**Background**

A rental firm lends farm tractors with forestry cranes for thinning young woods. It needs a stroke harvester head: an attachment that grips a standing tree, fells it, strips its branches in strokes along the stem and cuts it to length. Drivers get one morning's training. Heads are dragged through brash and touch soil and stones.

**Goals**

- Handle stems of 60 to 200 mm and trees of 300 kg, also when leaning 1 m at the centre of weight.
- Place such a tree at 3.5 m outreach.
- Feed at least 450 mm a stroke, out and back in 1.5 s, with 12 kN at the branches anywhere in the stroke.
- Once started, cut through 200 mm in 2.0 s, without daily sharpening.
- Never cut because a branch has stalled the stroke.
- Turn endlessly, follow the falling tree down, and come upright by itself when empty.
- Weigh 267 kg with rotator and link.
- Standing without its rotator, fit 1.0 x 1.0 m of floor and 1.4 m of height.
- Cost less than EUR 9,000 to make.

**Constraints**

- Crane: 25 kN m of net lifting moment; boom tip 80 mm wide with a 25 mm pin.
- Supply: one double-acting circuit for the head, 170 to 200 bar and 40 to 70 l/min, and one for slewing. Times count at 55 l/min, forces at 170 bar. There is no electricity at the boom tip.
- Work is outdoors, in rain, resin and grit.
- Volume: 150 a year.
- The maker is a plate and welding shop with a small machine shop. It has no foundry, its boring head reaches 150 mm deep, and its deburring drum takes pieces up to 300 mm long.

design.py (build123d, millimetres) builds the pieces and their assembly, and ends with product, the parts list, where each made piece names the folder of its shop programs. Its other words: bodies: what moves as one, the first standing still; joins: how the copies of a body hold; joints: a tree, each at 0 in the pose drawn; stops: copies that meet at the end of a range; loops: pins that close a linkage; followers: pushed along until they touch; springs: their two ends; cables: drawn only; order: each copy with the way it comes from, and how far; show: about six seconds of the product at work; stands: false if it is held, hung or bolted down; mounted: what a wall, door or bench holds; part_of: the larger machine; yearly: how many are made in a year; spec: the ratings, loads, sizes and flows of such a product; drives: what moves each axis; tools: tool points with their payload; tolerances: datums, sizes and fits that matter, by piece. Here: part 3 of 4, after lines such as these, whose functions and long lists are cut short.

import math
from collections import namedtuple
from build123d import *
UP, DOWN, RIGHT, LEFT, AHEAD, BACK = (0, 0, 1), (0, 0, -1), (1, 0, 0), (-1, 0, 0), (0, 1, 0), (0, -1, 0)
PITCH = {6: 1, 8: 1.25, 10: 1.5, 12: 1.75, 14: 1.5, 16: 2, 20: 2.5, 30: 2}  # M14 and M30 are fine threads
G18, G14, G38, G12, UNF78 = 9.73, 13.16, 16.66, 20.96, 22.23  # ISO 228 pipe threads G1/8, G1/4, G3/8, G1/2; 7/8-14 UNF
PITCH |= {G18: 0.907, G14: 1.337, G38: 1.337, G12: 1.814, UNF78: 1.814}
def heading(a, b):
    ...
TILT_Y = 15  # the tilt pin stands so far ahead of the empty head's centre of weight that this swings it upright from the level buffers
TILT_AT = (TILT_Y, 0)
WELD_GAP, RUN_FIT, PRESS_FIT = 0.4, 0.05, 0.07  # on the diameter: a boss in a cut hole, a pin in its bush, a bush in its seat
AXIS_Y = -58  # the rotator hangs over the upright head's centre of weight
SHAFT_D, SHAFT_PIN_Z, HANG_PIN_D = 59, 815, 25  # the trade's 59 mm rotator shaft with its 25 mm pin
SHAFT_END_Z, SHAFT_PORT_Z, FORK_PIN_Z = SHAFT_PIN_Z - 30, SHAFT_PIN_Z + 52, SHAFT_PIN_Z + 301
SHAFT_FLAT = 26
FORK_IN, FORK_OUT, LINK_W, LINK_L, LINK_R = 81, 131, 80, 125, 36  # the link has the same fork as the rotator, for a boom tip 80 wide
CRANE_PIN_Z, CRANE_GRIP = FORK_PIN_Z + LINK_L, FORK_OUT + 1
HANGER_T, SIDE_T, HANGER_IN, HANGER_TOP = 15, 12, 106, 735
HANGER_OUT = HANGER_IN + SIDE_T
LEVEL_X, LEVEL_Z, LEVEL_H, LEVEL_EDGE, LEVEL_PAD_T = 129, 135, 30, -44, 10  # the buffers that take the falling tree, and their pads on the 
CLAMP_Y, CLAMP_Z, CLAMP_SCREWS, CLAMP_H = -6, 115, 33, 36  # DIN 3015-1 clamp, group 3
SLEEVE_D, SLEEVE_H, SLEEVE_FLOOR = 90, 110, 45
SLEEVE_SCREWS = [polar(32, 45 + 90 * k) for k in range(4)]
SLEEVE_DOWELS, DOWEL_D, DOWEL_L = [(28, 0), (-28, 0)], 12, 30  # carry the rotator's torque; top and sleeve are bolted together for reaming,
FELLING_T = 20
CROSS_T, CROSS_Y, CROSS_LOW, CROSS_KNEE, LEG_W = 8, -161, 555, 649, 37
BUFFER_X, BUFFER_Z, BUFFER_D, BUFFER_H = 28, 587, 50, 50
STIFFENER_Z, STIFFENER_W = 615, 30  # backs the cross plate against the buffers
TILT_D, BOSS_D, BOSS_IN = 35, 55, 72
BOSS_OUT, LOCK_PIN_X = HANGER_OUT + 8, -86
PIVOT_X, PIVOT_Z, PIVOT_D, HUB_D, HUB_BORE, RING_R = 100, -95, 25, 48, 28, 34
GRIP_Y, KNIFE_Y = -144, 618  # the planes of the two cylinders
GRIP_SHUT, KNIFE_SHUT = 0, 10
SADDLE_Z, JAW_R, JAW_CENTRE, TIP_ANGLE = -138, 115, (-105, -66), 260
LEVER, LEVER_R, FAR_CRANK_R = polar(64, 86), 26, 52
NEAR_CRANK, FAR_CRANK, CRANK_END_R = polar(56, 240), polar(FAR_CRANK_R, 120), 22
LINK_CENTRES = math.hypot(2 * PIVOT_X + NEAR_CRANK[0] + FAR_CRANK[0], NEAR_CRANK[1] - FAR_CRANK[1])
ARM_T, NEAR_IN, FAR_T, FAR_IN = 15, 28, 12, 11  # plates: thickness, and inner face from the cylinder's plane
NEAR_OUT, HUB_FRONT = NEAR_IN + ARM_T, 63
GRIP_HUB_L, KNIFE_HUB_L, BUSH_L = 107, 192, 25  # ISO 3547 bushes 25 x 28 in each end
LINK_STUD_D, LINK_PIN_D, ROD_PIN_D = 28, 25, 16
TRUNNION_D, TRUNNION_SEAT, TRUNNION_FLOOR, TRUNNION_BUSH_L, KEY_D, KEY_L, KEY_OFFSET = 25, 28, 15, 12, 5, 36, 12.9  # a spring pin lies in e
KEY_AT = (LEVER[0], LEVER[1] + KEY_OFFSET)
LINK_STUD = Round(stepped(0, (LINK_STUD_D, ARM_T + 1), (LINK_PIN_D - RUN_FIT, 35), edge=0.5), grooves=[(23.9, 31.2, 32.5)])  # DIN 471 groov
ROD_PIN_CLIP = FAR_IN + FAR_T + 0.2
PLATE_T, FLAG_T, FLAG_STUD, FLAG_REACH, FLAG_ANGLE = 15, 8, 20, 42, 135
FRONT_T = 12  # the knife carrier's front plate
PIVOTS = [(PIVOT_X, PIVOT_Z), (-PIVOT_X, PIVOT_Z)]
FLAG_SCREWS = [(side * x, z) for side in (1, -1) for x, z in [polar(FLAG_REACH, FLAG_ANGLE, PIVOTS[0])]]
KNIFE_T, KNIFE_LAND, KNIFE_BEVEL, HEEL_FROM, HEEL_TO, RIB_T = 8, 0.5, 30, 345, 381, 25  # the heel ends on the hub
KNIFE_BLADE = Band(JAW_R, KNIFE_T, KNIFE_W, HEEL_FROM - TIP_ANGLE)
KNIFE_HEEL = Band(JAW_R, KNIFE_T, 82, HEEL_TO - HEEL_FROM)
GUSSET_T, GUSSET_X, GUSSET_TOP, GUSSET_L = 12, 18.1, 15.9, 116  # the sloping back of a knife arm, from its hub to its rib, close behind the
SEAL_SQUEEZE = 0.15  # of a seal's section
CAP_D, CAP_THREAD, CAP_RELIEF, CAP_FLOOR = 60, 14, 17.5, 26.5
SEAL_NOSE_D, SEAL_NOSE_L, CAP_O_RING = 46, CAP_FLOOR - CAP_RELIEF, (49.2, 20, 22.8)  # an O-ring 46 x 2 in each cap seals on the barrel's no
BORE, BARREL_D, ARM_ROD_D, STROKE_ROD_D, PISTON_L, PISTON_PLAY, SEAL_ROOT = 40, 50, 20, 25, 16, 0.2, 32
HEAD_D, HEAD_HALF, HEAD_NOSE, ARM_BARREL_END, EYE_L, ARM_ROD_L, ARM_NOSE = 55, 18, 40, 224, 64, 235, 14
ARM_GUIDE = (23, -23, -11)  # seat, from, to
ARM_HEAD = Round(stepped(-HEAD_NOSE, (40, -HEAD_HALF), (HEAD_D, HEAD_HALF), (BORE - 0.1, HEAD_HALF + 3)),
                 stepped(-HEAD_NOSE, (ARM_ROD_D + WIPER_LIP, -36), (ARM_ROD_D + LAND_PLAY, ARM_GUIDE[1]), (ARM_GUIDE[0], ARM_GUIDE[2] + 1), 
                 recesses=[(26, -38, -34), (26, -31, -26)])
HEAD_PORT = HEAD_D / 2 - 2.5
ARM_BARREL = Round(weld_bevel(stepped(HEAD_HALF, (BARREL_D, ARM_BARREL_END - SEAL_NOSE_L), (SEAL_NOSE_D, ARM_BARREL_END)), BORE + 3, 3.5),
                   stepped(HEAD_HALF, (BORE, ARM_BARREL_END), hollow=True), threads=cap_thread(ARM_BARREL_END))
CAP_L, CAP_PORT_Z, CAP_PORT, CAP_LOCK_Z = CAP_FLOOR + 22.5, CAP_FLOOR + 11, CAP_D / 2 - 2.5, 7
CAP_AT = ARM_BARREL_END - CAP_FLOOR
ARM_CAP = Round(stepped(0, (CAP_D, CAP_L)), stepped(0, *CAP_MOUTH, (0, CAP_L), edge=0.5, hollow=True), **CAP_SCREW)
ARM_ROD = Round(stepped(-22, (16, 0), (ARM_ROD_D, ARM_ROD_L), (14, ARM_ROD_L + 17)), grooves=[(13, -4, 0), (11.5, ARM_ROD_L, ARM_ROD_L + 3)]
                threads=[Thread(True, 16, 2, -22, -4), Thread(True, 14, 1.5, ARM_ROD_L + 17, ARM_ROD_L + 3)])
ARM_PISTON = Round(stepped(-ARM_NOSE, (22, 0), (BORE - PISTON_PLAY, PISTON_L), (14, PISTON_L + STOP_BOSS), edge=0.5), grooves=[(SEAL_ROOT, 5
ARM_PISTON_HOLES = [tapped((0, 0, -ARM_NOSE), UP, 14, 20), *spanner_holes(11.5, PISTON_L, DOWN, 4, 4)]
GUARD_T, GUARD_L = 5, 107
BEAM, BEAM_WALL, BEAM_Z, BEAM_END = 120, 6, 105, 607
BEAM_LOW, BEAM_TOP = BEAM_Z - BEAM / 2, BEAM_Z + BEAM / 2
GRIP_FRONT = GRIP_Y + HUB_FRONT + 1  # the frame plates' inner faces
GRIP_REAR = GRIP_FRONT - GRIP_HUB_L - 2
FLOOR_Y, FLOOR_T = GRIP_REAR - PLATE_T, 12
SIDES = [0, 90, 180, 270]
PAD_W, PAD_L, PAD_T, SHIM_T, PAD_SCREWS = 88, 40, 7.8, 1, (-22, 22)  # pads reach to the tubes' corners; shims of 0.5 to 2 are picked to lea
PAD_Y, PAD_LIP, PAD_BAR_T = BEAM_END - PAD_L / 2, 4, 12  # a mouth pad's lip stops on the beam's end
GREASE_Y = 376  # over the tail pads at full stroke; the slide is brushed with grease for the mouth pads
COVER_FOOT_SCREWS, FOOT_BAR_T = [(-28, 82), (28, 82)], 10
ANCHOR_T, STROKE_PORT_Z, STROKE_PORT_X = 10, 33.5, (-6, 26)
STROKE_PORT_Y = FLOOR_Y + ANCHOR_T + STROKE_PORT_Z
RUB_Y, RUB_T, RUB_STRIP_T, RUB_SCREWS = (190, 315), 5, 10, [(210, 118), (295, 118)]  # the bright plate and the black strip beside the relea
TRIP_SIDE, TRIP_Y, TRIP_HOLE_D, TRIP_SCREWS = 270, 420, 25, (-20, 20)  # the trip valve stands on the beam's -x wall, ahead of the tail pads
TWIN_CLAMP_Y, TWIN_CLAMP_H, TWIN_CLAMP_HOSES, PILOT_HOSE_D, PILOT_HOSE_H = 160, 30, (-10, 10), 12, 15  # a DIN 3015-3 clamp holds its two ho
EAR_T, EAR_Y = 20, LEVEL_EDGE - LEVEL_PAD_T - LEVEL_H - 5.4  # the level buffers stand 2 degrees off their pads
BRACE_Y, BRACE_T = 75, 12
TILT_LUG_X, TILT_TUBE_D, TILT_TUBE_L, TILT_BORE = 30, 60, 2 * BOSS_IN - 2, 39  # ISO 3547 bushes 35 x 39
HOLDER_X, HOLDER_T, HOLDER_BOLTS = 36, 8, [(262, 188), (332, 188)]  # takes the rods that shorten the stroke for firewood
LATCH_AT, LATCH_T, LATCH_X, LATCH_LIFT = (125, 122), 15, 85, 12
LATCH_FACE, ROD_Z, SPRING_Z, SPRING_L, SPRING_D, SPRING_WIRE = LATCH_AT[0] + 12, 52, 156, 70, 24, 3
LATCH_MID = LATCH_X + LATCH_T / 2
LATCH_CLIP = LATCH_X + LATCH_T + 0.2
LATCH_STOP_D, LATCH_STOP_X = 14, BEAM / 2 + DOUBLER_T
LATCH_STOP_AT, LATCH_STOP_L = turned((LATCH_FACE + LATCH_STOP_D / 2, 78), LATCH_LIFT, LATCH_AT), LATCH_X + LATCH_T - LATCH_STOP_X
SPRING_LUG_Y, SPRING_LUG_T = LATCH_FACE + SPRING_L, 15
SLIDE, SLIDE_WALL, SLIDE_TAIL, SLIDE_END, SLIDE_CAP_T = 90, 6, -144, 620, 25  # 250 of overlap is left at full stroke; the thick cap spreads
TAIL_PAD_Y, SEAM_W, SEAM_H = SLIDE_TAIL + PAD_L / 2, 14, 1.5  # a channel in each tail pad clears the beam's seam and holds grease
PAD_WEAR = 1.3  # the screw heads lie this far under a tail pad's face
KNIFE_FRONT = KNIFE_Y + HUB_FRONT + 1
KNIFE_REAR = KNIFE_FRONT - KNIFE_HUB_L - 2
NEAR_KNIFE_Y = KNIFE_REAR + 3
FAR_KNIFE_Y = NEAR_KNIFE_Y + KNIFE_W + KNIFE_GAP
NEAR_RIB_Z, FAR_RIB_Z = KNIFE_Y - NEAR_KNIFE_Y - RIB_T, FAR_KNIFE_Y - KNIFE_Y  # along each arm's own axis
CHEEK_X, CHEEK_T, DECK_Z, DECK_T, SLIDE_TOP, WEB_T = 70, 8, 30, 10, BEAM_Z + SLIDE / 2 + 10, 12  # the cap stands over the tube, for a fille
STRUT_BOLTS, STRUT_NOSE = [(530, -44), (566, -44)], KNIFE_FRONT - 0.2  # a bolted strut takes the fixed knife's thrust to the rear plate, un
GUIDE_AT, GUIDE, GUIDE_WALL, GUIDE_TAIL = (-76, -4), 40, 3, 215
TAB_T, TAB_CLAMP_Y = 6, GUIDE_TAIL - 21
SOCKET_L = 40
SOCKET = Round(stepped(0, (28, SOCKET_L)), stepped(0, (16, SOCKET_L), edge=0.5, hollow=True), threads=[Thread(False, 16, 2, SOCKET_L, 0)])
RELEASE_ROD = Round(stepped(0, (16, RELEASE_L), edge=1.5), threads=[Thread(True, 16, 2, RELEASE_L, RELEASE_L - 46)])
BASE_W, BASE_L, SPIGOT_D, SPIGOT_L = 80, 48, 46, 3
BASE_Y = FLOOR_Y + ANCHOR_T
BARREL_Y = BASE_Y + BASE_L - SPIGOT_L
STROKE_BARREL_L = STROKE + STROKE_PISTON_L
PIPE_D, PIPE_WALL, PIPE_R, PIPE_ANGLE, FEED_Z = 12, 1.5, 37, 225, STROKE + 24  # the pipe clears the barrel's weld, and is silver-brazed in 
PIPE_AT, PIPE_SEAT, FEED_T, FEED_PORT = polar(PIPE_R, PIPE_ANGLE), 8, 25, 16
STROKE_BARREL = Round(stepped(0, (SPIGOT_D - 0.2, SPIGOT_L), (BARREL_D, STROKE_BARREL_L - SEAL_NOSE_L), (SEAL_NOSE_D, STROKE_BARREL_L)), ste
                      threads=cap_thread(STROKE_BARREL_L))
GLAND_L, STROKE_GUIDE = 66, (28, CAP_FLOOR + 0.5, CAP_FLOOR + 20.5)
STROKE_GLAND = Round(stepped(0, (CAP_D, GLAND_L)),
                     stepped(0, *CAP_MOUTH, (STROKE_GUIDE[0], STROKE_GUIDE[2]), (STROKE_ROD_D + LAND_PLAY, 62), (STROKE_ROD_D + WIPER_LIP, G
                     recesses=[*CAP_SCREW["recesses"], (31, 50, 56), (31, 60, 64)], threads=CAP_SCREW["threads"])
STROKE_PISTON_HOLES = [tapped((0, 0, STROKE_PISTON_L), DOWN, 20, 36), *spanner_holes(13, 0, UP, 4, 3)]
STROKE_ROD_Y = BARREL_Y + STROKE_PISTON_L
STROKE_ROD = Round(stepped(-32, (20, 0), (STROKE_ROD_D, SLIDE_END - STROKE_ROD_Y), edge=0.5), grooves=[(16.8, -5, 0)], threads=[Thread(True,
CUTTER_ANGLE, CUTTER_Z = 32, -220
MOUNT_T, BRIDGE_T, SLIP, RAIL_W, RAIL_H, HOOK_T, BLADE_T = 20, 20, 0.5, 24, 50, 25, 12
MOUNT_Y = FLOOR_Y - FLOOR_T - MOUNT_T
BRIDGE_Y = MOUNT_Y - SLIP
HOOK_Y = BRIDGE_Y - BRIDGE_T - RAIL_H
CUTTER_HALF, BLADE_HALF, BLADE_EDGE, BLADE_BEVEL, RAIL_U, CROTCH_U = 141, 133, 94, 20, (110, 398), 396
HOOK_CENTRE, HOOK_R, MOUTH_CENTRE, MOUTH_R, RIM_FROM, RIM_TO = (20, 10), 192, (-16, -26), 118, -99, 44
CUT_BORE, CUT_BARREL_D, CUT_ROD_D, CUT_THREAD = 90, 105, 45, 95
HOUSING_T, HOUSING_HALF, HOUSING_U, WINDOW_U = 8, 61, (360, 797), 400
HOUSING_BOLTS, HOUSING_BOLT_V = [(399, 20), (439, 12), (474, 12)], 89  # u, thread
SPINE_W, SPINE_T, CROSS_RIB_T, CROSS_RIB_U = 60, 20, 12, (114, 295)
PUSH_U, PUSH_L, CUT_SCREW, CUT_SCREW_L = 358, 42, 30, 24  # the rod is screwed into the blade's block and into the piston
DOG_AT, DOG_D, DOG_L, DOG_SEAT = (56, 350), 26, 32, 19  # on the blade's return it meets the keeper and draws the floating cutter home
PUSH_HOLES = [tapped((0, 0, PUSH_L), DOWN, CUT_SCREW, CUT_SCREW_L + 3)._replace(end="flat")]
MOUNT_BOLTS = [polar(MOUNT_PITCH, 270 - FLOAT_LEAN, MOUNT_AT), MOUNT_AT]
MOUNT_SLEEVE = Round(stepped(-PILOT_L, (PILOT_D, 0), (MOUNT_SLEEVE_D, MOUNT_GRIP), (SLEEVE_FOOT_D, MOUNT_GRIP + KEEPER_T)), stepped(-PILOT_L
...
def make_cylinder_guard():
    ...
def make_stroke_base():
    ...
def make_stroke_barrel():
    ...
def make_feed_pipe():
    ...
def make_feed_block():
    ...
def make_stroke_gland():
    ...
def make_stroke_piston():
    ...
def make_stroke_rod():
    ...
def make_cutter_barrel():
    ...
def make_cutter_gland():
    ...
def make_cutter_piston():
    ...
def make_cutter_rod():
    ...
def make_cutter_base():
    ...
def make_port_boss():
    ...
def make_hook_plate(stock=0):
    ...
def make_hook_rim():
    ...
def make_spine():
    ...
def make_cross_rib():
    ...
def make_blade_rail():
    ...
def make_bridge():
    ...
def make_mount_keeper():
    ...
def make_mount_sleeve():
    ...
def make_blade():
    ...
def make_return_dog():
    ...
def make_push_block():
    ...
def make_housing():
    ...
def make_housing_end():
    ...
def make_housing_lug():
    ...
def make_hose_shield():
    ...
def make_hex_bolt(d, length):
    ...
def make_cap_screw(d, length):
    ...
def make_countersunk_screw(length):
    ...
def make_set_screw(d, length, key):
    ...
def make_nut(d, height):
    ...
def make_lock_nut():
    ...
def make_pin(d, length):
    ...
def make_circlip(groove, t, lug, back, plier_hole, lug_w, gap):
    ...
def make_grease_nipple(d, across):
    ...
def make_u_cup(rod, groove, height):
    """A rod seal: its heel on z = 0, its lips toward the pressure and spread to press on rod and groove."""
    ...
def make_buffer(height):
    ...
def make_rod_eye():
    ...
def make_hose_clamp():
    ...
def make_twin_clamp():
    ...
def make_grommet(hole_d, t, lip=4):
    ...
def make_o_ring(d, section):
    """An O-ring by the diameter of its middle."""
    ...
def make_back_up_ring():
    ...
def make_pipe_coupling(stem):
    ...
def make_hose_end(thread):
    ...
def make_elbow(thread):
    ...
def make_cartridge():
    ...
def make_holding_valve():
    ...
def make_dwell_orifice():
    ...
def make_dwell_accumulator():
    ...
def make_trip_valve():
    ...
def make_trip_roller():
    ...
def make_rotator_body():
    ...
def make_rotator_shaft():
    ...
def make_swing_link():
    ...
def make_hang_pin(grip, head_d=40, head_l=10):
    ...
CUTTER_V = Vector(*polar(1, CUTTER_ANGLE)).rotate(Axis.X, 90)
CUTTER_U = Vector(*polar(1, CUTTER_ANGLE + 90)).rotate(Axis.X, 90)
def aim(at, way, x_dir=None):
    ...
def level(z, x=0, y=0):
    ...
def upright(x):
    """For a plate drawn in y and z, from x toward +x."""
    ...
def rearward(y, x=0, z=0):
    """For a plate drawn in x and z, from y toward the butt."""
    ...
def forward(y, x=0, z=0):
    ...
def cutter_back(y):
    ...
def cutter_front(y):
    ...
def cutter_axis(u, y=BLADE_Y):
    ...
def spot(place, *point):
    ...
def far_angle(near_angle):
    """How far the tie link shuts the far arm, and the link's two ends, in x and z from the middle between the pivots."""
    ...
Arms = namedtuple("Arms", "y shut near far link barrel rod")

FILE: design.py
def arm_pair(y, shut):
    """Places of a pair of arms. z of the near arm and of the link points to the butt, z of the far arm to the top, z of the cylinder outward."""
    far_shut, near_end, far_end = far_angle(shut)
    near, far = rearward(y, PIVOT_X, PIVOT_Z) * Rot(0, 0, -shut), forward(y, -PIVOT_X, PIVOT_Z) * Rot(0, 0, -far_shut)
    trunnion, eye = Vector(spot(near, *LEVER)), Vector(spot(far, *LEVER))
    link = rearward(y, near_end[0], PIVOT_Z + near_end[1]) * Rot(0, 0, heading(near_end, far_end))
    return Arms(y, shut, near, far, link, *[Location(Plane(at, AHEAD, trunnion - eye)) for at in (trunnion, eye)])


GRIP, KNIFE = PAIRS = arm_pair(GRIP_Y, GRIP_SHUT), arm_pair(KNIFE_Y, KNIFE_SHUT)
FLIP = Rot(180, 0, 0)
FLAG_PLACES = [Pos(-x, z) * Rot(0, 0, heading((-x, z), (-sx, sz))) for (x, z), (sx, sz) in zip(PIVOTS, FLAG_SCREWS)]
GRIP_FLAGS, KNIFE_FLAGS = [[forward(y) * place for place in FLAG_PLACES] for y in (GRIP_FRONT + PLATE_T, KNIFE_FRONT + FRONT_T)]
BEAM_AXIS, ROTATOR, BLOCK = forward(0, 0, BEAM_Z), level(0, 0, AXIS_Y), level(BLOCK_Z, 0, FLOOR_Y)
CLAMPS = [aim((side * HANGER_OUT, CLAMP_Y, CLAMP_Z), (side, 0, 0), (0, side, 0)) for side in (1, -1)]
GUIDE_CLAMP = aim((GUIDE_AT[0], TAB_CLAMP_Y, GUIDE_AT[1] + GUIDE / 2), DOWN, RIGHT)
ON_BEAM = [BEAM_AXIS * Rot(0, 0, side) * Rot(-90, 0, 0) * Rot(0, 0, 180) for side in SIDES]  # y along the beam, z out through each of its sides
HOLDING_PORT = (COLUMN["knife"], ROW["A"])
BLOCK_ENDS = [BLOCK * Pos(*at, -HOLDING_L * (at == HOLDING_PORT)) * FLIP for at in PORTS]
BLOCK_PIPE_ENDS = [end for end, (x, _) in zip(BLOCK_ENDS, PORTS) if x == COLUMN["stroke"]]
BLOCK_HOSE_ENDS = [end for end, (x, _) in zip(BLOCK_ENDS, PORTS) if x != COLUMN["stroke"]]
STROKE_ENDS = [level(BEAM_Z + BASE_W / 2, x, STROKE_PORT_Y) for x in STROKE_PORT_X]
CUT_ENDS = [cutter_axis(u) * Pos(0, r) * Rot(-90, 0, 0) for u, r in ((CUT_PORT_U, CUT_BASE_PORT), (CUT_MOUTH_U + CUT_FEED_Z, CUT_BARREL_D / 2 + PORT_BOSS_L))]
SHAFT_ENDS = [aim((side * SHAFT_FLAT, AXIS_Y, SHAFT_PORT_Z), (side, 0, 0)) for side in (-1, 1)]
MAIN_ELBOWS = [BLOCK * Location(Plane(at, DOWN, -Vector(inward))) for at, inward in MAIN_PORTS]
ARM_ELBOWS = [pair.barrel * Location(Plane(at, (swing, 0, -1), AHEAD)) for pair in PAIRS for at, swing in (((0, CAP_PORT, CAP_AT + CAP_PORT_Z), -0.08), ((0, HEAD_PORT, 0), 0.2))]
TRIP_WALL = ON_BEAM[SIDES.index(TRIP_SIDE)] * Pos(0, 0, BEAM / 2)
TRIP = TRIP_WALL * Pos(0, TRIP_Y)
TRIP_ENDS = [TRIP * Location(Plane((x, -TRIP_L / 2, PILOT_HOSE_H), UP, BACK)) for x in TRIP_PORTS]
ORIFICE, ACCUMULATOR, PILOT_INLET = [BLOCK * Location(Plane(at, DOWN, AHEAD)) for at in (PILOT_OUT, DWELL_PORT, PILOT_IN)]
PILOT_ELBOWS = [PILOT_INLET, ORIFICE * Pos(0, 0, ORIFICE_L) * Rot(0, 0, 45)]
SHIELD_PLACE = aim(Vector(0, 0, CUTTER_Z) + CUTTER_V * (HOUSING_HALF + HOUSING_T), -CUTTER_V, CUTTER_U)
STROKE_GLAND_Y = BARREL_Y + STROKE_BARREL_L - CAP_FLOOR
PIPE_PLACE = BEAM_AXIS * Pos(0, 0, BARREL_Y) * Rot(0, 0, PIPE_ANGLE)


def knife_band(pair_side, y, band, start):
    """The place of a rolled knife strip on an arm, its back edge at y and its bevel toward the tree top."""
    place = getattr(KNIFE, pair_side) * Pos(*JAW_CENTRE) * Rot(0, 0, start + band.sweep / 2)
    return place * (FLIP if pair_side == "near" else Pos()) * Pos(0, 0, y - KNIFE_Y)


def seal(groove, face, side_play=1):
    """A seal that fills a (diameter, from, to) groove and presses on the rod or bore of diameter `face`, with its place."""
    d, z0, z1 = groove
    return Pos(0, 0, z0 + side_play / 2), ring(*sorted((d, face + SEAL_SQUEEZE * (face - d))), z1 - z0 - side_play)


if __name__ == "__main__":
    hanger_side, tilt_lug, holder_ear, holder_spacer, cheek = make_hanger_side(), make_tilt_lug(), make_holder_ear(), make_holder_spacer(), make_carrier_cheek()
    tail_pad, mouth_pad, outer_claw, inner_claw, trunnion_lever, rod_lever = make_tail_pad(), make_mouth_pad(), make_outer_claw(), make_inner_claw(), make_trunnion_lever(), make_rod_lever()
    crank, tie_link, link_stud, gripper_hub, knife_hub, knife_rib = make_link_crank(), make_tie_link(), make_link_stud(), make_gripper_hub(), make_knife_hub(), make_knife_rib()
    knife_blade, knife_heel, gripper_pin, knife_pin, flag, rod_pin = make_knife_blade(), make_knife_heel(), make_gripper_pin(), make_knife_pin(), make_pin_flag(), make_rod_pin()
    head, barrel, cap, rod, piston, guard = make_arm_cylinder_head(), make_arm_barrel(), make_arm_cylinder_cap(), make_arm_rod(), make_arm_piston(), make_cylinder_guard()
    level_pad, level_ear, pin_boss, pad_shim = make_level_pad(), make_level_ear(), make_pin_boss(), make_pad_shim()
    cross_rib, rail, mount_sleeve, housing_lug = make_cross_rib(), make_blade_rail(), make_mount_sleeve(), make_housing_lug()
    m8x12, m10x16, m10x20, m12x20, m12x25, m12x30, m12x40, m20x35, m20x60 = [make_hex_bolt(*size) for size in ((8, 12), (10, 16), (10, 20), (12, 20), (12, 25), (12, 30), (12, 40), (20, 35), (20, 60))]
    m8x16, m10x100, m6x45, m10x90, pad_screw = make_hex_bolt(8, 16), make_hex_bolt(10, 100), make_cap_screw(6, 45), make_cap_screw(10, 90), make_countersunk_screw(12)
    rub_screw, set_screw, dowel, plug = make_countersunk_screw(20), make_set_screw(6, 6, 3), make_pin(DOWEL_D, DOWEL_L), make_set_screw(G18, PLUG_L, 5)
    lock_nut, pin_nut, washer_12, washer_20 = make_lock_nut(), make_nut(24, 21.5), ring(13, 24, 2.5), ring(21, 37, 3)
    trunnion, trunnion_key, trunnion_bush = make_trunnion(), make_pin(KEY_D, KEY_L), ring(TRUNNION_D + RUN_FIT, TRUNNION_SEAT + PRESS_FIT, TRUNNION_BUSH_L)
    tilt_bush, pivot_bush, link_bush = ring(TILT_D, TILT_BORE + PRESS_FIT, 30), ring(PIVOT_D, HUB_BORE + PRESS_FIT, BUSH_L), ring(LINK_PIN_D, LINK_STUD_D + PRESS_FIT, ARM_T)
    arm_guide, stroke_guide, cut_guide = [
        ring(rod_d + RUN_FIT, seat + PRESS_FIT, z1 - z0) for rod_d, (seat, z0, z1) in ((ARM_ROD_D, ARM_GUIDE), (STROKE_ROD_D, STROKE_GUIDE), (CUT_ROD_D, CUT_GUIDE))]
    clip_25, clip_16, nipple, rod_eye, clamp = make_circlip(23.9, 1.2, 4.4, 3, 2, 4, 4.2), make_circlip(15.2, 1, 3.7, 2.2, 1.7, 3.4, 3.3), make_grease_nipple(6, 7), make_rod_eye(), make_hose_clamp()
    buffer, level_buffer = make_buffer(BUFFER_H), make_buffer(LEVEL_H)
    end_14, end_38, end_12, elbow_14, elbow_12 = make_hose_end(G14), make_hose_end(G38), make_hose_end(G12), make_elbow(G14), make_elbow(G12)
    cartridge, coupling, long_coupling, cap_ring = make_cartridge(), make_pipe_coupling(0), make_pipe_coupling(COUPLING_STEM), make_o_ring((SEAL_NOSE_D + CAP_O_RING[0]) / 2, 2)
    arm_wiper_at, arm_wiper = seal(ARM_HEAD.recesses[0], ARM_ROD_D)
    arm_seal_at, arm_seal = Pos(0, 0, ARM_HEAD.recesses[1][1]), make_u_cup(ARM_ROD_D, ARM_HEAD.recesses[1][0], 4)
    piston_seal_at, piston_seal = seal(ARM_PISTON.grooves[0], BORE)
    stroke_seal_at, stroke_seal = Pos(0, 0, STROKE_GLAND.recesses[2][2]) * FLIP, make_u_cup(STROKE_ROD_D, STROKE_GLAND.recesses[2][0], 5)
    stroke_wiper_at, stroke_wiper = seal(STROKE_GLAND.recesses[3], STROKE_ROD_D)
    cut_wiper_at, cut_wiper = seal(CUT_GLAND.recesses[0], CUT_ROD_D)
    cut_seal_at, cut_seal = Pos(0, 0, CUT_GLAND.recesses[1][1]), make_u_cup(CUT_ROD_D, CUT_GLAND.recesses[1][0], 7)
    cut_piston_seal_at, cut_piston_seal = seal(CUT_PISTON.grooves[0], CUT_BORE)
    hook_under, hub_y = HOOK_Y - HOOK_T, {GRIP_Y: GRIP_REAR + 1, KNIFE_Y: KNIFE_REAR + 1}
    assembly = Compound(children=[
        aim((0, AXIS_Y - CRANE_GRIP / 2, CRANE_PIN_Z), BACK) * make_hang_pin(CRANE_GRIP),  # Crane pin-1
        aim((0, AXIS_Y + CRANE_GRIP / 2, CRANE_PIN_Z), AHEAD) * pin_nut,  # Pin nut-1
        ROTATOR * Pos(0, 0, FORK_PIN_Z) * make_swing_link(),  # Swing link-1
        aim((-FORK_OUT / 2, AXIS_Y, FORK_PIN_Z), LEFT) * make_hang_pin(FORK_OUT, 90, 22),  # Damper pin-1
        aim((FORK_OUT / 2, AXIS_Y, FORK_PIN_Z), RIGHT) * pin_nut,  # Pin nut-2
        ROTATOR * make_rotator_body(),  # Rotator body-1
        ROTATOR * make_rotator_shaft(),  # Rotator shaft-1
        aim((-SLEEVE_D / 2, AXIS_Y, SHAFT_PIN_Z), LEFT) * make_hang_pin(SLEEVE_D),  # Shaft pin-1
        aim((SLEEVE_D / 2, AXIS_Y, SHAFT_PIN_Z), RIGHT) * pin_nut,  # Pin nut-3
        *[place * end_12 for place in SHAFT_ENDS],  # Main hose end
        *[upright(x) * hanger_side for x in (HANGER_IN, -HANGER_OUT)],  # Hanger side
        ROTATOR * Pos(0, 0, HANGER_TOP - HANGER_T) * make_hanger_top(),  # Hanger top-1
        rearward(CROSS_Y) * make_cross_plate(),  # Cross plate-1
        level(STIFFENER_Z) * make_cross_stiffener(),  # Cross stiffener-1

        upright(BOSS_IN) * Pos(*TILT_AT) * make_hanger_boss(),  # Hanger boss-1
        aim((-BOSS_IN, *TILT_AT), LEFT, BACK) * make_lock_boss(),  # Lock boss-1
        upright(LATCH_X) * Pos(*TILT_AT) * make_lock_sector(),  # Lock sector-1
        ROTATOR * Pos(0, 0, HANGER_TOP - HANGER_T - FELLING_T) * make_felling_stop(),  # Felling stop-1
        *[rearward(LEVEL_EDGE, x, LEVEL_Z) * level_pad for x in (LEVEL_X, -LEVEL_X)],  # Level pad
        upright(-HANGER_OUT) * Pos(*TILT_AT) * make_hanger_eye(),  # Hanger eye-1
        ROTATOR * Pos(0, 0, HANGER_TOP) * make_shaft_sleeve(),  # Shaft sleeve-1
        *[ROTATOR * Pos(x, y, HANGER_TOP - HANGER_T) * dowel for x, y in SLEEVE_DOWELS],  # Sleeve dowel
        *[ROTATOR * Pos(x, y, HANGER_TOP - HANGER_T) * FLIP * washer_12 for x, y in SLEEVE_SCREWS],  # Washer M12
        *[ROTATOR * Pos(x, y, HANGER_TOP - HANGER_T - 2.5) * FLIP * m12x40 for x, y in SLEEVE_SCREWS],  # Sleeve bolt
        *[forward(CROSS_Y, x, BUFFER_Z) * buffer for x in (-BUFFER_X, BUFFER_X)],  # Buffer
        *[rearward(CROSS_Y - CROSS_T, x, BUFFER_Z) * lock_nut for x in (-BUFFER_X, BUFFER_X)],  # Lock nut
        *[place * clamp for place in (*CLAMPS, GUIDE_CLAMP)],  # Hose clamp
        *[place * Pos(x, 0, CLAMP_H) * m6x45 for place in (*CLAMPS, GUIDE_CLAMP) for x in (-CLAMP_SCREWS / 2, CLAMP_SCREWS / 2)],  # Clamp screw
        upright(0) * Pos(*TILT_AT) * make_tilt_pin(),  # Tilt pin-1
        level(-BOSS_D / 2, LOCK_PIN_X, TILT_Y) * make_pin(10, BOSS_D),  # Tilt spring pin-1
        upright(BOSS_OUT) * Pos(*TILT_AT) * make_grease_nipple(10, 11),  # Tilt nipple-1
        BEAM_AXIS * make_beam(),  # Beam-1
        rearward(FLOOR_Y) * make_valve_floor(),  # Valve floor-1
        BEAM_AXIS * Pos(0, 0, FLOOR_Y) * make_cylinder_anchor(),  # Cylinder anchor-1
        forward(FLOOR_Y) * make_rear_plate(),  # Rear plate-1
        forward(GRIP_FRONT) * make_front_plate(),  # Front plate-1
        *[rearward(y - PLATE_T, x, z) * pin_boss for y in (GRIP_REAR, KNIFE_REAR) for x, z in PIVOTS],  # Pin boss
        *[place * level_ear for place in (rearward(EAR_Y), forward(EAR_Y - EAR_T))],  # Level ear
        *[forward(EAR_Y, x, LEVEL_Z) * level_buffer for x in (LEVEL_X, -LEVEL_X)],  # Level buffer
        forward(BRACE_Y) * make_lug_brace(),  # Lug brace-1
        upright(BEAM / 2) * make_rub_plate(),  # Rub plate-1
        upright(BEAM / 2 + RUB_T) * make_rub_strip(),  # Rub strip-1
        *[upright(BEAM / 2 + RUB_T + RUB_STRIP_T) * Pos(*at) * rub_screw for at in RUB_SCREWS],  # Rub screw
        *[upright(x) * tilt_lug for x in (TILT_LUG_X, -TILT_LUG_X - PLATE_T)],  # Tilt lug
        upright(-TILT_TUBE_L / 2) * Pos(*TILT_AT) * make_tilt_tube(),  # Tilt tube-1
        *[upright(x) * Pos(*TILT_AT) * tilt_bush for x in (TILT_TUBE_L / 2 - 30, -TILT_TUBE_L / 2)],  # Tilt bush
        cutter_back(MOUNT_Y + MOUNT_T) * make_mount_pad(),  # Mount pad-1
        *[upright(x) * holder_ear for x in (HOLDER_X, -HOLDER_X - HOLDER_T)],  # Holder ear
        *[upright(-HOLDER_X) * Pos(*at) * holder_spacer for at in HOLDER_BOLTS],  # Holder spacer
        *[upright(HOLDER_X + HOLDER_T) * Pos(*at) * m10x100 for at in HOLDER_BOLTS],  # Holder bolt
        *[upright(-HOLDER_X - HOLDER_T) * Pos(*at) * FLIP * lock_nut for at in HOLDER_BOLTS],  # Lock nut
        level(BEAM_TOP) * make_foot_bar(),  # Foot bar-1
        upright(BEAM / 2) * make_latch_doubler(),  # Latch doubler-1
        upright(LATCH_STOP_X) * Pos(*LATCH_STOP_AT) * make_latch_stop(),  # Latch stop-1
        upright(0) * Pos(*LATCH_AT) * make_latch_stud(),  # Latch stud-1
        upright(LATCH_X) * make_latch(),  # Latch-1
        rearward(SPRING_LUG_Y + SPRING_LUG_T) * make_spring_lug(),  # Spring lug-1
        forward(LATCH_FACE, LATCH_MID, SPRING_Z) * make_latch_spring(),  # Latch spring-1
        forward(SPRING_LUG_Y + SPRING_LUG_T, LATCH_MID, SPRING_Z) * make_hex_bolt(12, 55),  # Spring guide bolt-1
        *[side * Pos(0, BEAM_END - PAD_L, BEAM / 2 - BEAM_WALL - SHIM_T + PAD_BAR_T - PAD_T) * mouth_pad for side in ON_BEAM],  # Mouth pad
        *[side * Pos(0, y, z) * pad_shim for y, z in ((PAD_Y, BEAM / 2 - BEAM_WALL - SHIM_T), (TAIL_PAD_Y, SLIDE / 2)) for side in ON_BEAM],  # Pad shim
        *[side * Pos(x, y, z) * pad_screw for y, z in ((PAD_Y, BEAM / 2), (TAIL_PAD_Y, SLIDE / 2 + SHIM_T + PAD_T - PAD_WEAR)) for side in ON_BEAM for x in PAD_SCREWS],  # Pad screw
        BLOCK * make_valve_block(),  # Valve block-1
        *[BLOCK * Pos(*at, BLOCK_H) * cartridge for at in CAVITIES[: len(SEQUENCE_VALVES)]],  # Sequence valve
        BLOCK * Pos(*CAVITIES[-3], BLOCK_H) * cartridge,  # Cut valve-1
        BLOCK * Pos(*CAVITIES[-2], BLOCK_H) * cartridge,  # Back-pressure valve-1
        BLOCK * Pos(*CAVITIES[-1], BLOCK_H) * cartridge,  # Reducing valve-1
        BLOCK * Pos(*HOLDING_PORT) * FLIP * make_holding_valve(),  # Holding valve-1
        *[BLOCK * Location(Plane(at, z_dir=-Vector(inward))) * plug for at, inward, _ in PLUGGED],  # Drain plug
        ORIFICE * make_dwell_orifice(),  # Dwell orifice-1
        ACCUMULATOR * make_dwell_accumulator(),  # Dwell accumulator-1
        TRIP * make_trip_valve(),  # Trip valve-1
        TRIP * Pos(0, 0, ROLLER_Z) * make_trip_roller(),  # Trip roller-1
        *[place * end_14 for place in TRIP_ENDS],  # Pilot hose end
        TRIP_WALL * Pos(0, TWIN_CLAMP_Y) * make_twin_clamp(),  # Twin hose clamp-1
        TRIP_WALL * Pos(0, TWIN_CLAMP_Y, TWIN_CLAMP_H) * make_cap_screw(6, 35),  # Twin clamp screw-1
        *[TRIP * Pos(x, 0, TRIP_H) * m6x45 for x in TRIP_SCREWS],  # Trip screw
        *[forward(FLOOR_Y + BLOCK_D, x, BLOCK_Z + z) * m10x90 for x, z in BLOCK_SCREWS],  # Block screw
        *[place * elbow_12 for place in MAIN_ELBOWS],  # Main elbow
        *[place * end_38 for place in BLOCK_HOSE_ENDS + CUT_ENDS],  # Hose end
        *[place * coupling for place in BLOCK_PIPE_ENDS],  # Pipe coupling
        *[place * long_coupling for place in STROKE_ENDS],  # Long pipe coupling
        forward(TRAY_Y) * make_valve_tray(),  # Valve tray-1
        upright(-TRAY_HALF - 2 * TRAY_T) * Pos(WINDOW_Y, WINDOW_Z) * make_grommet(WINDOW_D, TRAY_T, 2.5),  # Tray grommet-1
        aim((0, 0, COVER_TOP), DOWN, LEFT) * make_valve_cover(),  # Valve cover-1
        upright(COVER_HALF) * make_near_cover_side(),  # Near cover side-1
        upright(-COVER_HALF - COVER_T) * make_far_cover_side(),  # Far cover side-1
        *[rearward(TRAY_Y, x, z) * m10x16 for x, z in TRAY_BOLTS[:2]],  # Tray bolt
        *[rearward(COVER_BACK, x, z) * m10x20 for x, z in TRAY_BOLTS[2:]],  # Bolt M10
        *[level(BEAM_TOP + FOOT_BAR_T + COVER_T, x, y) * m8x12 for x, y in COVER_FOOT_SCREWS],  # Foot bolt
        BEAM_AXIS * Pos(0, 0, BASE_Y) * make_stroke_base(),  # Stroke base-1
        rearward(FLOOR_Y, 0, BEAM_Z) * ring(17, 30, 3),  # Washer M16-1
        rearward(FLOOR_Y - 3, 0, BEAM_Z) * make_hex_bolt(16, 30),  # Anchor bolt-1
        BEAM_AXIS * Pos(0, 0, BARREL_Y) * Rot(0, 0, PIPE_ANGLE) * make_stroke_barrel(),  # Stroke barrel-1
        PIPE_PLACE * Pos(PIPE_R, 0, SPIGOT_L - PIPE_SEAT) * make_feed_pipe(),  # Feed pipe-1
        PIPE_PLACE * Pos(0, 0, FEED_Z - FEED_PORT) * make_feed_block(),  # Feed block-1
        BEAM_AXIS * Pos(0, 0, STROKE_GLAND_Y) * make_stroke_gland(),  # Stroke gland-1
        BEAM_AXIS * Pos(0, 0, STROKE_GLAND_Y + STROKE_GUIDE[1]) * stroke_guide,  # Stroke guide bush-1
        BEAM_AXIS * Pos(0, 0, STROKE_GLAND_Y) * stroke_seal_at * stroke_seal,  # Stroke rod seal-1
        BEAM_AXIS * Pos(0, 0, STROKE_GLAND_Y) * stroke_wiper_at * stroke_wiper,  # Stroke wiper-1
        BEAM_AXIS * Pos(0, 0, BARREL_Y) * make_stroke_piston(),  # Stroke piston-1
        BEAM_AXIS * Pos(0, 0, STROKE_ROD_Y) * make_stroke_rod(),  # Stroke rod-1
        BEAM_AXIS * Pos(0, 0, SLIDE_END + SLIDE_CAP_T) * make_hex_bolt(16, 50),  # Rod bolt-1
        BEAM_AXIS * make_slide_tube(),  # Slide tube-1
        *[side * Pos(0, TAIL_PAD_Y, SLIDE / 2 + SHIM_T) * tail_pad for side in ON_BEAM],  # Tail pad
        forward(SLIDE_END) * make_slide_cap(),  # Slide cap-1
        *[upright(x) * cheek for x in (CHEEK_X, -CHEEK_X - CHEEK_T)],  # Carrier cheek
        level(DECK_Z) * make_carrier_deck(),  # Carrier deck-1
        upright(-WEB_T / 2) * make_carrier_web(),  # Carrier web-1
        upright(-1.5 * WEB_T) * make_knife_strut(),  # Knife strut-1
        *[upright(-1.5 * WEB_T) * Pos(*at) * FLIP * m12x25 for at in STRUT_BOLTS],  # Strut bolt
        rearward(KNIFE_REAR) * make_carrier_rear(),  # Carrier rear-1
        forward(KNIFE_FRONT) * make_carrier_front(),  # Carrier front-1
        forward(KNIFE_FRONT + FRONT_T, 0, SADDLE_Z - JAW_R) * Rot(0, 0, 90) * make_fixed_knife(),  # Fixed knife-1
        forward(GUIDE_TAIL, *GUIDE_AT) * make_hose_guide(),  # Hose guide-1
        level(GUIDE_AT[1] + GUIDE / 2, GUIDE_AT[0]) * make_clamp_tab(),  # Clamp tab-1
        forward(GUIDE_TAIL - 4, *GUIDE_AT) * ring(29, GUIDE - 2 * GUIDE_WALL + 0.4, KNIFE_REAR - GUIDE_TAIL + 8),  # Guide liner-1
        rearward(KNIFE_REAR - PLATE_T, LATCH_MID, ROD_Z) * make_rod_socket(),  # Rod socket-1
        forward(LATCH_FACE, LATCH_MID, ROD_Z) * make_release_rod(),  # Release rod-1
        rearward(KNIFE_REAR - PLATE_T - SOCKET_L, LATCH_MID, ROD_Z) * make_nut(16, 8),  # Rod lock nut-1
        *[forward(GRIP_REAR + 1, x, z) * gripper_hub for x, z in PIVOTS],  # Gripper hub
        *[forward(KNIFE_REAR + 1, x, z) * knife_hub for x, z in PIVOTS],  # Knife hub
        *[forward(y, x, z) * pivot_bush for pair in PAIRS for x, z in PIVOTS for y in (hub_y[pair.y], pair.y + HUB_FRONT - BUSH_L)],  # Pivot bush
        *[GRIP.near * Pos(0, 0, z) * outer_claw for z in (NEAR_IN, -NEAR_OUT)],  # Outer claw
        *[GRIP.far * Pos(0, 0, z) * inner_claw for z in (-FAR_IN - FAR_T, FAR_IN)],  # Inner claw
        *[KNIFE.near * Pos(0, 0, z) * trunnion_lever for z in (NEAR_IN, -NEAR_OUT)],  # Trunnion lever
        *[KNIFE.far * Pos(0, 0, z) * rod_lever for z in (-FAR_IN - FAR_T, FAR_IN)],  # Rod lever
        KNIFE.near * Pos(0, 0, NEAR_RIB_Z) * knife_rib,  # Knife rib-1
        KNIFE.far * Pos(0, 0, FAR_RIB_Z) * knife_rib,  # Knife rib-2
        KNIFE.near * Location(Plane((GUSSET_X, 0, NEAR_RIB_Z), BACK, RIGHT)) * make_near_knife_gusset(),  # Near knife gusset-1
        KNIFE.far * Location(Plane((GUSSET_X + GUSSET_T, 0, FAR_RIB_Z + RIB_T), BACK, LEFT)) * make_far_knife_gusset(),  # Far knife gusset-1
        *[knife_band(side, y, KNIFE_BLADE, TIP_ANGLE) * knife_blade for side, y in (("near", NEAR_KNIFE_Y), ("far", FAR_KNIFE_Y))],  # Knife blade
        *[knife_band(side, NEAR_KNIFE_Y, KNIFE_HEEL, HEEL_FROM) * knife_heel for side in ("near", "far")],  # Knife heel
        *[pair.far * Pos(0, 0, NEAR_IN) * crank for pair in PAIRS],  # Link crank
        *[place * link_stud for pair in PAIRS for place in (pair.near * Pos(*NEAR_CRANK, -NEAR_IN) * FLIP, pair.far * Pos(*FAR_CRANK, NEAR_IN))],  # Link stud
        *[pair.link * Pos(0, 0, -NEAR_OUT - 1 - ARM_T) * tie_link for pair in PAIRS],  # Tie link
        *[pair.link * Pos(x, 0, -NEAR_OUT - 1 - ARM_T) * link_bush for pair in PAIRS for x in (0, LINK_CENTRES)],  # Link bush
        *[pair.link * Pos(x, 0, -NEAR_IN - LINK_STUD.grooves[0][1]) * FLIP * clip_25 for pair in PAIRS for x in (0, LINK_CENTRES)],  # Circlip 25
        upright(LATCH_CLIP) * Pos(*LATCH_AT) * clip_25,  # Circlip 25-5
        *[place * gripper_pin for place in GRIP_FLAGS],  # Gripper pin
        *[place * knife_pin for place in KNIFE_FLAGS],  # Knife pin
        *[place * flag for place in GRIP_FLAGS + KNIFE_FLAGS],  # Pin flag
        *[place * Pos(0, 0, FLAG_T + 4) * nipple for place in GRIP_FLAGS + KNIFE_FLAGS],  # Grease nipple
        *[side * Pos(0, GREASE_Y, BEAM / 2) * nipple for side in ON_BEAM[::2]],  # Grease nipple
        *[place * Pos(FLAG_REACH, 0, FLAG_T) * m10x20 for place in GRIP_FLAGS + KNIFE_FLAGS],  # Bolt M10
        *[pair.barrel * head for pair in PAIRS],  # Arm cylinder head
        *[pair.barrel * barrel for pair in PAIRS],  # Arm barrel
        *[pair.barrel * Pos(0, 0, CAP_AT) * cap for pair in PAIRS],  # Arm cylinder cap
        *[pair.barrel * Pos(BARREL_D / 2 + 6, 0, CAP_AT + CAP_LOCK_Z) * Rot(0, 90, 0) * set_screw for pair in PAIRS],  # Cap set screw
        *[pair.barrel * Pos(0, 0, ARM_GUIDE[1]) * arm_guide for pair in PAIRS],  # Arm guide bush
        *[pair.barrel * Pos(0, 0, CAP_AT + sum(CAP_O_RING[1:]) / 2) * cap_ring for pair in PAIRS],  # Cap ring
        BEAM_AXIS * Pos(0, 0, STROKE_GLAND_Y + sum(CAP_O_RING[1:]) / 2) * cap_ring,  # Cap ring-3
        *[pair.barrel * arm_seal_at * arm_seal for pair in PAIRS],  # Arm rod seal
        *[pair.barrel * arm_wiper_at * arm_wiper for pair in PAIRS],  # Arm wiper
        *[pair.barrel * Pos(0, 0, CAP_AT + CAP_L + GUARD_T) * Rot(0, 180, 0) * guard for pair in PAIRS],  # Cylinder guard
        *[pair.barrel * Pos(0, 0, CAP_AT + CAP_L + GUARD_T) * m8x16 for pair in PAIRS],  # Guard bolt
        *[place * elbow_14 for place in ARM_ELBOWS + PILOT_ELBOWS],  # Arm elbow
        *[pair.near * Pos(*LEVER) * turn * Pos(0, 0, NEAR_OUT) * trunnion for pair in PAIRS for turn in (Pos(), FLIP)],  # Trunnion
        *[pair.near * Pos(KEY_AT[0] - KEY_L / 2, KEY_AT[1], side * (NEAR_IN + ARM_T / 2)) * Rot(0, 90, 0) * trunnion_key for pair in PAIRS for side in (1, -1)],  # Trunnion spring pin
        *[pair.near * Pos(*LEVER) * turn * Pos(0, 0, TRUNNION_FLOOR) * trunnion_bush for pair in PAIRS for turn in (Pos(), FLIP)],  # Trunnion bush
        *[pair.rod * rod_eye for pair in PAIRS],  # Rod eye
        *[pair.rod * Pos(0, 0, EYE_L) * rod for pair in PAIRS],  # Arm rod
        *[pair.rod * Pos(0, 0, EYE_L + ARM_ROD_L + ARM_NOSE) * piston for pair in PAIRS],  # Arm piston
        *[pair.rod * Pos(0, 0, EYE_L + ARM_ROD_L + ARM_NOSE) * piston_seal_at * piston_seal for pair in PAIRS],  # Piston seal
        BEAM_AXIS * Pos(0, 0, BARREL_Y) * piston_seal_at * piston_seal,  # Piston seal-3
        *[pair.far * Pos(*LEVER) * rod_pin for pair in PAIRS],  # Rod pin
        *[pair.far * Pos(*LEVER) * turn * Pos(0, 0, ROD_PIN_CLIP) * clip_16 for pair in PAIRS for turn in (Pos(), FLIP)],  # Circlip 16
        cutter_back(HOOK_Y) * make_hook_plate(),  # Hook plate-1
        cutter_back(HOOK_Y) * Pos(*HOOK_CENTRE) * Rot(0, 0, (RIM_FROM + RIM_TO) / 2) * make_hook_rim(),  # Hook rim-1
        cutter_back(hook_under) * make_spine(),  # Spine-1
        *[cutter_axis(u, hook_under) * Rot(0, 0, 180) * cross_rib for u in CROSS_RIB_U],  # Cross rib
        *[cutter_back(HOOK_Y) * Pos(side * (CUTTER_HALF - RAIL_W), sum(RAIL_U) / 2) * Rot(0, 0, -90 * side) * rail for side in (1, -1)],  # Blade rail
        cutter_back(BRIDGE_Y) * make_bridge(),  # Bridge-1
        cutter_back(BRIDGE_Y - BRIDGE_T - SLIP) * make_mount_keeper(),  # Mount keeper-1
        *[cutter_back(MOUNT_Y) * Pos(*at) * mount_sleeve for at in MOUNT_BOLTS],  # Mount sleeve
        *[forward(FLOOR_Y, x, z) * m20x60 for x, z in FLOOR_BOLTS],  # Mount bolt
        cutter_front(HOOK_Y + SLIP) * make_blade(),  # Blade-1
        cutter_front(HOOK_Y + SLIP + BLADE_T) * Pos(-DOG_AT[0], DOG_AT[1]) * make_return_dog(),  # Return dog-1
        cutter_front(HOOK_Y + SLIP + BLADE_T + DOG_SEAT) * Pos(-DOG_AT[0], DOG_AT[1]) * make_cap_screw(12, 30),  # Dog screw-1
        cutter_axis(PUSH_U) * make_push_block(),  # Push block-1
        cutter_axis(PUSH_U + PUSH_L) * make_cutter_rod(),  # Cutter rod-1
        cutter_axis(CUT_PISTON_U) * make_cutter_piston(),  # Cutter piston-1
        cutter_axis(CUT_PISTON_U) * cut_piston_seal_at * cut_piston_seal,  # Cutter piston seal-1
        cutter_axis(CUT_MOUTH_U) * make_cutter_barrel(),  # Cutter barrel-1
        cutter_axis(CUT_MOUTH_U) * make_cutter_gland(),  # Cutter gland-1
        cutter_axis(CUT_MOUTH_U + CUT_GUIDE[1]) * cut_guide,  # Cutter guide bush-1
        cutter_axis(CUT_MOUTH_U) * cut_seal_at * cut_seal,  # Cutter rod seal-1
        cutter_axis(CUT_MOUTH_U) * cut_wiper_at * cut_wiper,  # Cutter wiper-1
        cutter_axis(CUT_MOUTH_U + GLAND_RING_Z + GLAND_RING_W / 2) * make_o_ring((GLAND_GROOVE_D + CUT_BORE) / 2, 3),  # Gland O-ring-1
        cutter_axis(CUT_MOUTH_U + GLAND_RING_Z - BACK_UP_T) * make_back_up_ring(),  # Gland back-up ring-1
        cutter_axis(CUT_BASE_U) * make_cutter_base(),  # Cutter base-1
        CUT_ENDS[1] * Pos(0, 0, -PORT_BOSS_L) * make_port_boss(),  # Port boss-1
        cutter_front(HOUSING_Y) * make_housing(),  # Housing-1

        cutter_axis(CUT_BASE_U + CUT_BASE_L, 0) * make_housing_end(),  # Housing end-1
        *[place * housing_lug for place in (cutter_back(hook_under), cutter_front(hook_under - LUG_T))],  # Housing lug
        SHIELD_PLACE * make_hose_shield(),  # Hose shield-1
        SHIELD_PLACE * Pos(*SHIELD_HOLE) * make_grommet(GROMMET_D, HOUSING_T),  # Grommet-1
        cutter_back(HOUSING_Y) * Pos(0, CUT_PORT_U) * m12x20,  # Base bolt-1
        *[cutter_back(hook_under - LUG_T) * Pos(side * HOUSING_BOLT_V, u) * washer_20 for u, size in HOUSING_BOLTS if size == 20 for side in (1, -1)],  # Washer M20
        *[cutter_back(hook_under - LUG_T) * Pos(side * HOUSING_BOLT_V, u) * washer_12 for u, size in HOUSING_BOLTS if size == 12 for side in (1, -1)],  # Washer M12
        *[cutter_back(hook_under - LUG_T - 3) * Pos(side * HOUSING_BOLT_V, u) * m20x35 for u, size in HOUSING_BOLTS if size == 20 for side in (1, -1)],  # Housing bolt M20
        *[cutter_back(hook_under - LUG_T - 2.5) * Pos(side * HOUSING_BOLT_V, u) * m12x30 for u, size in HOUSING_BOLTS if size == 12 for side in (1, -1)],  # Housing bolt M12
    ])


# ================================================================ the product
RED, BLACK, ZINC = "#c8201c paint", "#2b2d31 paint", "zinc steel"
S235, S355, WEAR, ALLOY = "mild steel S235", "structural steel S355", "wear steel 450 HB", "alloy steel 42CrMo4"


def made(material, finish, *names):
    return {name: {"folder": name.lower().replace(" ", "_"), "material": material, "finish": finish} for name in names}


def unit(name, grams, finish=ZINC, material="steel", **more):
    return {"bought": name, "grams": grams, "finish": finish, "material": material, **more}


def thread(male, d, pitch, start, end):
    return {"male": male, "d": d, "pitch": pitch, "from": [0, 0, start], "to": [0, 0, end]}


def stud(d, length):
    return [thread(True, d, PITCH[d], 0, -length)]


def rubber(name, grams, material="TPU"):
    return unit(name, grams, "blue plastic" if material == "TPU" else "black rubber", material)


def bush(size, grams):
    return unit(f"wrapped bronze bush {size}, with grease pockets", grams, "bronze", "phosphor bronze")


def dry_bush(size, grams):
    return unit(f"wrapped bush ISO 3547 {size}, steel-backed bronze with PTFE, needs no grease", grams, "bronze")


def cartridge_valve(kind):
    return unit(f"hydraulic {kind}, size 10 three-way, 7/8-14 UNF, 115 l/min", 260, threads=[thread(True, UNF78, PITCH[UNF78], -CAVITY_SEAT[1], 1 - CAVITY_THREAD)])


def hang_pin(name, grip, grams):
    return unit(name, grams, "blackened steel", threads=[thread(True, 24, 3, -grip, -grip - 24)])


ROTATOR_NAME = "hydraulic rotator (vane motor) 30 kN, 900 Nm at 250 bar, shaft 59 mm, endless, with hose guard"
TRIP_NAME = "hydraulic roller-plunger valve 2/2, normally open, seated, with return check, G1/4, 20 l/min, 250 bar; travel 6 mm against its spring of 80 N, shut from 1.5 mm"
PIECES = {
    **made(S355, RED, "Hanger side", "Hanger top", "Hanger boss", "Lock boss", "Cross stiffener", "Foot bar", "Latch doubler", "Knife strut", "Beam",
           "Valve floor", "Cylinder anchor", "Rear plate", "Front plate", "Tilt lug", "Tilt tube", "Mount pad",
           "Holder ear", "Latch stud", "Spring lug", "Slide tube", "Slide cap", "Carrier cheek", "Carrier deck", "Carrier web", "Carrier rear", "Carrier front", "Rod socket",
           "Gripper hub", "Knife hub", "Trunnion lever", "Rod lever", "Link crank", "Link stud", "Tie link", "Pin flag",
           "Arm cylinder head", "Arm barrel", "Arm cylinder cap", "Felling stop", "Level pad", "Level ear", "Hanger eye", "Lug brace", "Pin boss", "Latch stop", "Clamp tab"),
    **made(S235, RED, "Cross plate", "Valve tray", "Valve cover", "Near cover side", "Far cover side", "Hose guide", "Cylinder guard", "Holder spacer"),
    **made(WEAR, RED, "Outer claw", "Inner claw", "Knife blade", "Knife heel", "Fixed knife", "Knife rib", "Near knife gusset", "Far knife gusset", "Latch", "Lock sector"),
    **made(ALLOY, RED, "Release rod"),
    **made(S355, BLACK, "Shaft sleeve", "Stroke base", "Stroke barrel", "Feed pipe", "Feed block", "Stroke gland", "Return dog", "Spine", "Cross rib", "Blade rail", "Bridge", "Mount keeper",
           "Mount sleeve", "Push block", "Cutter barrel", "Cutter gland", "Cutter base", "Port boss", "Housing end", "Housing lug"),
    **made(S235, BLACK, "Housing", "Hose shield"),
    **made(WEAR, BLACK, "Hook plate", "Hook rim", "Blade"),
    **made(S235, ZINC, "Rub plate"),
    **made("galvanised steel DX51D", ZINC, "Pad shim"),
    **made("acetal (POM)", "black plastic", "Rub strip"),
    **made("hardened shaft steel", "blackened steel", "Tilt pin", "Rod pin"),
    **made(ALLOY, "blackened steel", "Gripper pin", "Knife pin", "Trunnion"),
    **made("hardened shaft steel", "chrome", "Arm rod", "Stroke rod", "Cutter rod"),
    **made("steel C45", ZINC, "Valve block"),
    **made("ductile iron", "cast iron", "Arm piston", "Stroke piston", "Cutter piston"),
    **made("phosphor bronze", "bronze", "Mouth pad", "Tail pad"),
    **made("spring steel", "blackened steel", "Latch spring"),
    "Rotator body": unit(ROTATOR_NAME, 19000, BLACK),
    "Rotator shaft": unit(ROTATOR_NAME, 4000, BLACK, threads=[{**thread(False, G12, PITCH[G12], 0, 0), "from": [side * SHAFT_FLAT, 0, SHAFT_PORT_Z], "to": [side * (SHAFT_FLAT - 14), 0, SHAFT_PORT_Z]} for side in (1, -1)]),
    "Swing link": unit("rotator link, eye 80 and fork 81 x 131, for 25 mm pins, forged", 6200, BLACK),
    "Crane pin": hang_pin("link pin 25 x 132, M24", CRANE_GRIP, 680),
    "Damper pin": hang_pin("link pin 25 x 131, M24, with swing damper", FORK_OUT, 1700),
    "Shaft pin": hang_pin("rotator shaft pin 25 x 90, M24", SLEEVE_D, 510),
    "Pin nut": unit("lock nut M24 ISO 7042", 110, "blackened steel", threads=[thread(False, 24, 3, 0, 21.5)]),
    "Buffer": unit("rubber buffer 50 x 50, stud M10", 170, "black rubber", "rubber NR", threads=stud(10, 28)),
    "Level buffer": unit("rubber buffer 50 x 30, stud M10", 125, "black rubber", "rubber NR", threads=stud(10, 28)),
    "Hose clamp": unit("hose clamp DIN 3015-1, 25 mm", 45, "#2f6b5a plastic", "PP"),
    "Sequence valve": cartridge_valve("sequence cartridge valve with external drain and return check, 30 to 210 bar"),
    "Cut valve": cartridge_valve("sequence cartridge valve with sealed external pilot, air-vented spring chamber and return check, 30 to 210 bar"),
    "Dwell orifice": unit("hydraulic in-line orifice check valve G1/4, sharp-edged orifice 0.6 mm with screen, free flow of 20 l/min toward its stud, 350 bar", 75,
                          threads=[*stud(G14, 11), thread(False, G14, PITCH[G14], ORIFICE_L, ORIFICE_L - 12)]),
    "Dwell accumulator": unit("hydraulic diaphragm accumulator 0.075 l, 250 bar, nitrogen at 60 bar, stud G3/8", 700, BLACK, threads=stud(G38, 11)),
    "Trip valve": unit(TRIP_NAME, 590, threads=[{**thread(False, G14, PITCH[G14], 0, 0), "from": [x, -TRIP_L / 2, PILOT_HOSE_H], "to": [x, TRIP_PORT_L - TRIP_L / 2, PILOT_HOSE_H]} for x in TRIP_PORTS]),
    "Trip roller": unit(TRIP_NAME, 85),
    "Pilot hose end": unit("hydraulic adapter G1/4 with swivel nut and ferrule, 400 bar", 55, threads=stud(G14, 11)),
    "Twin hose clamp": unit("twin hose clamp DIN 3015-3, 2 x 12 mm, with steel cover plate", 40, "#2f6b5a plastic", "PP"),
    "Back-pressure valve": cartridge_valve("relief cartridge valve with free-flow check and air-vented spring chamber, third port blank, 15 to 100 bar"),
    "Reducing valve": cartridge_valve("pressure-reducing cartridge valve with external drain and return check, 20 to 140 bar"),
    "Holding valve": unit("hydraulic in-line relief valve with free-flow check, G3/8, 60 l/min, set to 100 bar", 190, threads=[*stud(G38, 11), thread(False, G38, PITCH[G38], HOLDING_L, HOLDING_L - 13)]),
    "Drain plug": unit("hydraulic socket plug DIN 906 R1/8, with thread sealant, 400 bar", 3, threads=stud(G18, PLUG_L)),
    "Pipe coupling": unit("hydraulic stud coupling ISO 8434-1 12L x G3/8, 315 bar", 70, threads=stud(G38, 11)),
    "Long pipe coupling": unit("hydraulic long stud coupling ISO 8434-1 12L x G3/8, 315 bar", 130, threads=stud(G38, 11)),
    "Hose end": unit("hydraulic adapter G3/8 with swivel nut and ferrule, 330 bar", 85, threads=stud(G38, 11)),
    "Main hose end": unit("hydraulic adapter G1/2 with swivel nut and ferrule, 275 bar", 150, threads=stud(G12, 11)),
    "Main elbow": unit("hydraulic adjustable elbow G1/2 with swivel nut and ferrule, 275 bar", 260, threads=stud(G12, 9)),
    "Arm elbow": unit("hydraulic adjustable elbow G1/4 with swivel nut and ferrule, 400 bar", 80, threads=stud(G14, 9)),
    "Rod eye": unit("hydraulic rod end 16 mm, female M16, steel on steel", 220, threads=[thread(False, 16, 2, EYE_L, EYE_L - 28)]),
    "Trunnion spring pin": unit("spring pin ISO 8752 5 x 36", 4, "blackened steel", "spring steel"),
    "Trunnion bush": dry_bush("25 x 28 x 12", 11),
    "Tilt bush": bush("35 x 39 x 30", 60),
    "Pivot bush": bush("25 x 28 x 25", 27),
    "Link bush": dry_bush("25 x 28 x 15", 14),
    "Arm guide bush": dry_bush("20 x 23 x 12", 9),
    "Stroke guide bush": dry_bush("25 x 28 x 20", 19),
    "Cutter guide bush": dry_bush("45 x 50 x 20", 57),
    "Grease nipple": unit("grease nipple M6, DIN 71412 A, straight", 3, threads=stud(6, 5.5)),
    "Tilt nipple": unit("grease nipple M10, DIN 71412 A, straight", 7, threads=stud(10, 5.5)),
    "Circlip 25": unit("shaft circlip DIN 471 25 x 1.2, groove 23.9 x 1.3", 1.9, "blackened steel", "spring steel"),
    "Circlip 16": unit("shaft circlip DIN 471 16 x 1, groove 15.2 x 1.1", 0.7, "blackened steel", "spring steel"),
    "Tilt spring pin": unit("spring pin ISO 8752 10 x 55", 20, "blackened steel", "spring steel"),
    "Cap ring": rubber("O-ring 46 x 2 NBR", 0.6, "rubber NBR"),
    "Arm rod seal": rubber("hydraulic u-cup rod seal 20 x 26, polyurethane, 400 bar", 1.5),
    "Stroke rod seal": rubber("hydraulic u-cup rod seal 25 x 31, polyurethane, 400 bar", 2),
    "Cutter rod seal": rubber("hydraulic u-cup rod seal 45 x 55, polyurethane, 400 bar", 6),
    "Arm wiper": rubber("rod wiper seal 20 x 26, polyurethane", 1),
    "Stroke wiper": rubber("rod wiper seal 25 x 31, polyurethane", 1),
    "Cutter wiper": rubber("rod wiper seal 45 x 53, polyurethane", 3),
    "Piston seal": rubber("hydraulic piston seal 40 x 32, double-acting, polyurethane, 400 bar", 3),
    "Cutter piston seal": rubber("hydraulic piston seal 90 x 78, double-acting, polyurethane, 400 bar", 14),
    "Grommet": rubber("rubber grommet 36 x 44 for 8 mm plate", 9, "rubber NBR"),
    "Tray grommet": rubber("rubber grommet 22 x 30 for 4 mm plate", 4, "rubber NBR"),
    "Guide liner": rubber("rubber sleeve grommet 29 x 34, 281 long", 90, "rubber NBR"),
    "Gland O-ring": rubber("O-ring 84 x 3 NBR", 2, "rubber NBR"),
    "Gland back-up ring": unit("back-up ring 85.2 x 90 x 1.4, PTFE, scarf-cut", 2, "white plastic", "PTFE", flexible=True),  # springs open to go into its groove
    **{name: {"bought": size, "finish": ZINC} for name, size in {
        "Sleeve bolt": "ISO4017 M12x40", "Sleeve dowel": "ISO2338 12x30", "Lock nut": "ISO7040 M10", "Clamp screw": "ISO4762 M6x45", "Holder bolt": "ISO4017 M10x100", "Spring guide bolt": "ISO4017 M12x55",
        "Pad screw": "ISO10642 M6x12", "Block screw": "ISO4762 M10x90", "Tray bolt": "ISO4017 M10x16", "Bolt M10": "ISO4017 M10x20", "Foot bolt": "ISO4017 M8x12",
        "Anchor bolt": "ISO4017 M16x30", "Rod bolt": "ISO4017 M16x50", "Rod lock nut": "ISO4035 M16", "Guard bolt": "ISO4017 M8x16", "Mount bolt": "ISO4017 M20x60",
        "Strut bolt": "ISO4017 M12x25", "Base bolt": "ISO4017 M12x20", "Washer M20": "ISO7089 M20", "Washer M16": "ISO7089 M16", "Washer M12": "ISO7089 M12",
        "Housing bolt M20": "ISO4017 M20x35", "Housing bolt M12": "ISO4017 M12x30", "Rub screw": "ISO10642 M6x20", "Cap set screw": "ISO4026 M6x6", "Dog screw": "ISO4762 M12x30",
        "Trip screw": "ISO4762 M6x45", "Twin clamp screw": "ISO4762 M6x35"}.items()},
}
for screwed, shape in {"Arm barrel": ARM_BARREL, "Arm cylinder cap": ARM_CAP, "Arm rod": ARM_ROD, "Stroke barrel": STROKE_BARREL, "Stroke gland": STROKE_GLAND, "Stroke rod": STROKE_ROD,
                       "Cutter barrel": CUT_BARREL, "Cutter gland": CUT_GLAND, "Cutter rod": CUT_ROD, "Port boss": PORT_BOSS, "Rod socket": SOCKET, "Release rod": RELEASE_ROD,
                       "Mount sleeve": MOUNT_SLEEVE}.items():
    PIECES[screwed]["threads"] = [thread(*cut) for cut in shape.threads]
for screwed, (bore, *_) in {"Arm piston": ARM_PISTON_HOLES, "Stroke piston": STROKE_PISTON_HOLES, "Cutter piston": CUT_PISTON_HOLES, "Push block": PUSH_HOLES}.items():
    PIECES[screwed]["threads"] = [thread(False, bore.tap, PITCH[bore.tap], bore.at[2], bore.at[2] + bore.along[2] * bore.thread)]


def each(name, *numbers):
    return [f"{name}-{n}" for n in numbers]


def one(*names):
    return [f"{name}-1" for name in names]


def put(copies, side=None, travel=0, **more):
    return {"put": [copies] if isinstance(copies, str) else copies, **({"from": list(side), "travel": travel} if side else {}), **more}


def group(name, *steps):
    return {"group": name, "steps": list(steps)}


def joined(kind, first, *others):
    return [[first, other, kind] for other in others]


def hinge(name, on, moves, at, axis, span=None, **more):
    return {"name": name, "type": "hinge", "on": on, "moves": moves, "at": at, "axis": list(axis), **({"range": span} if span else {}), **more}


def slide(name, on, moves, at, axis, span, **more):
    return {**hinge(name, on, moves, at, axis, span, **more), "type": "slide"}
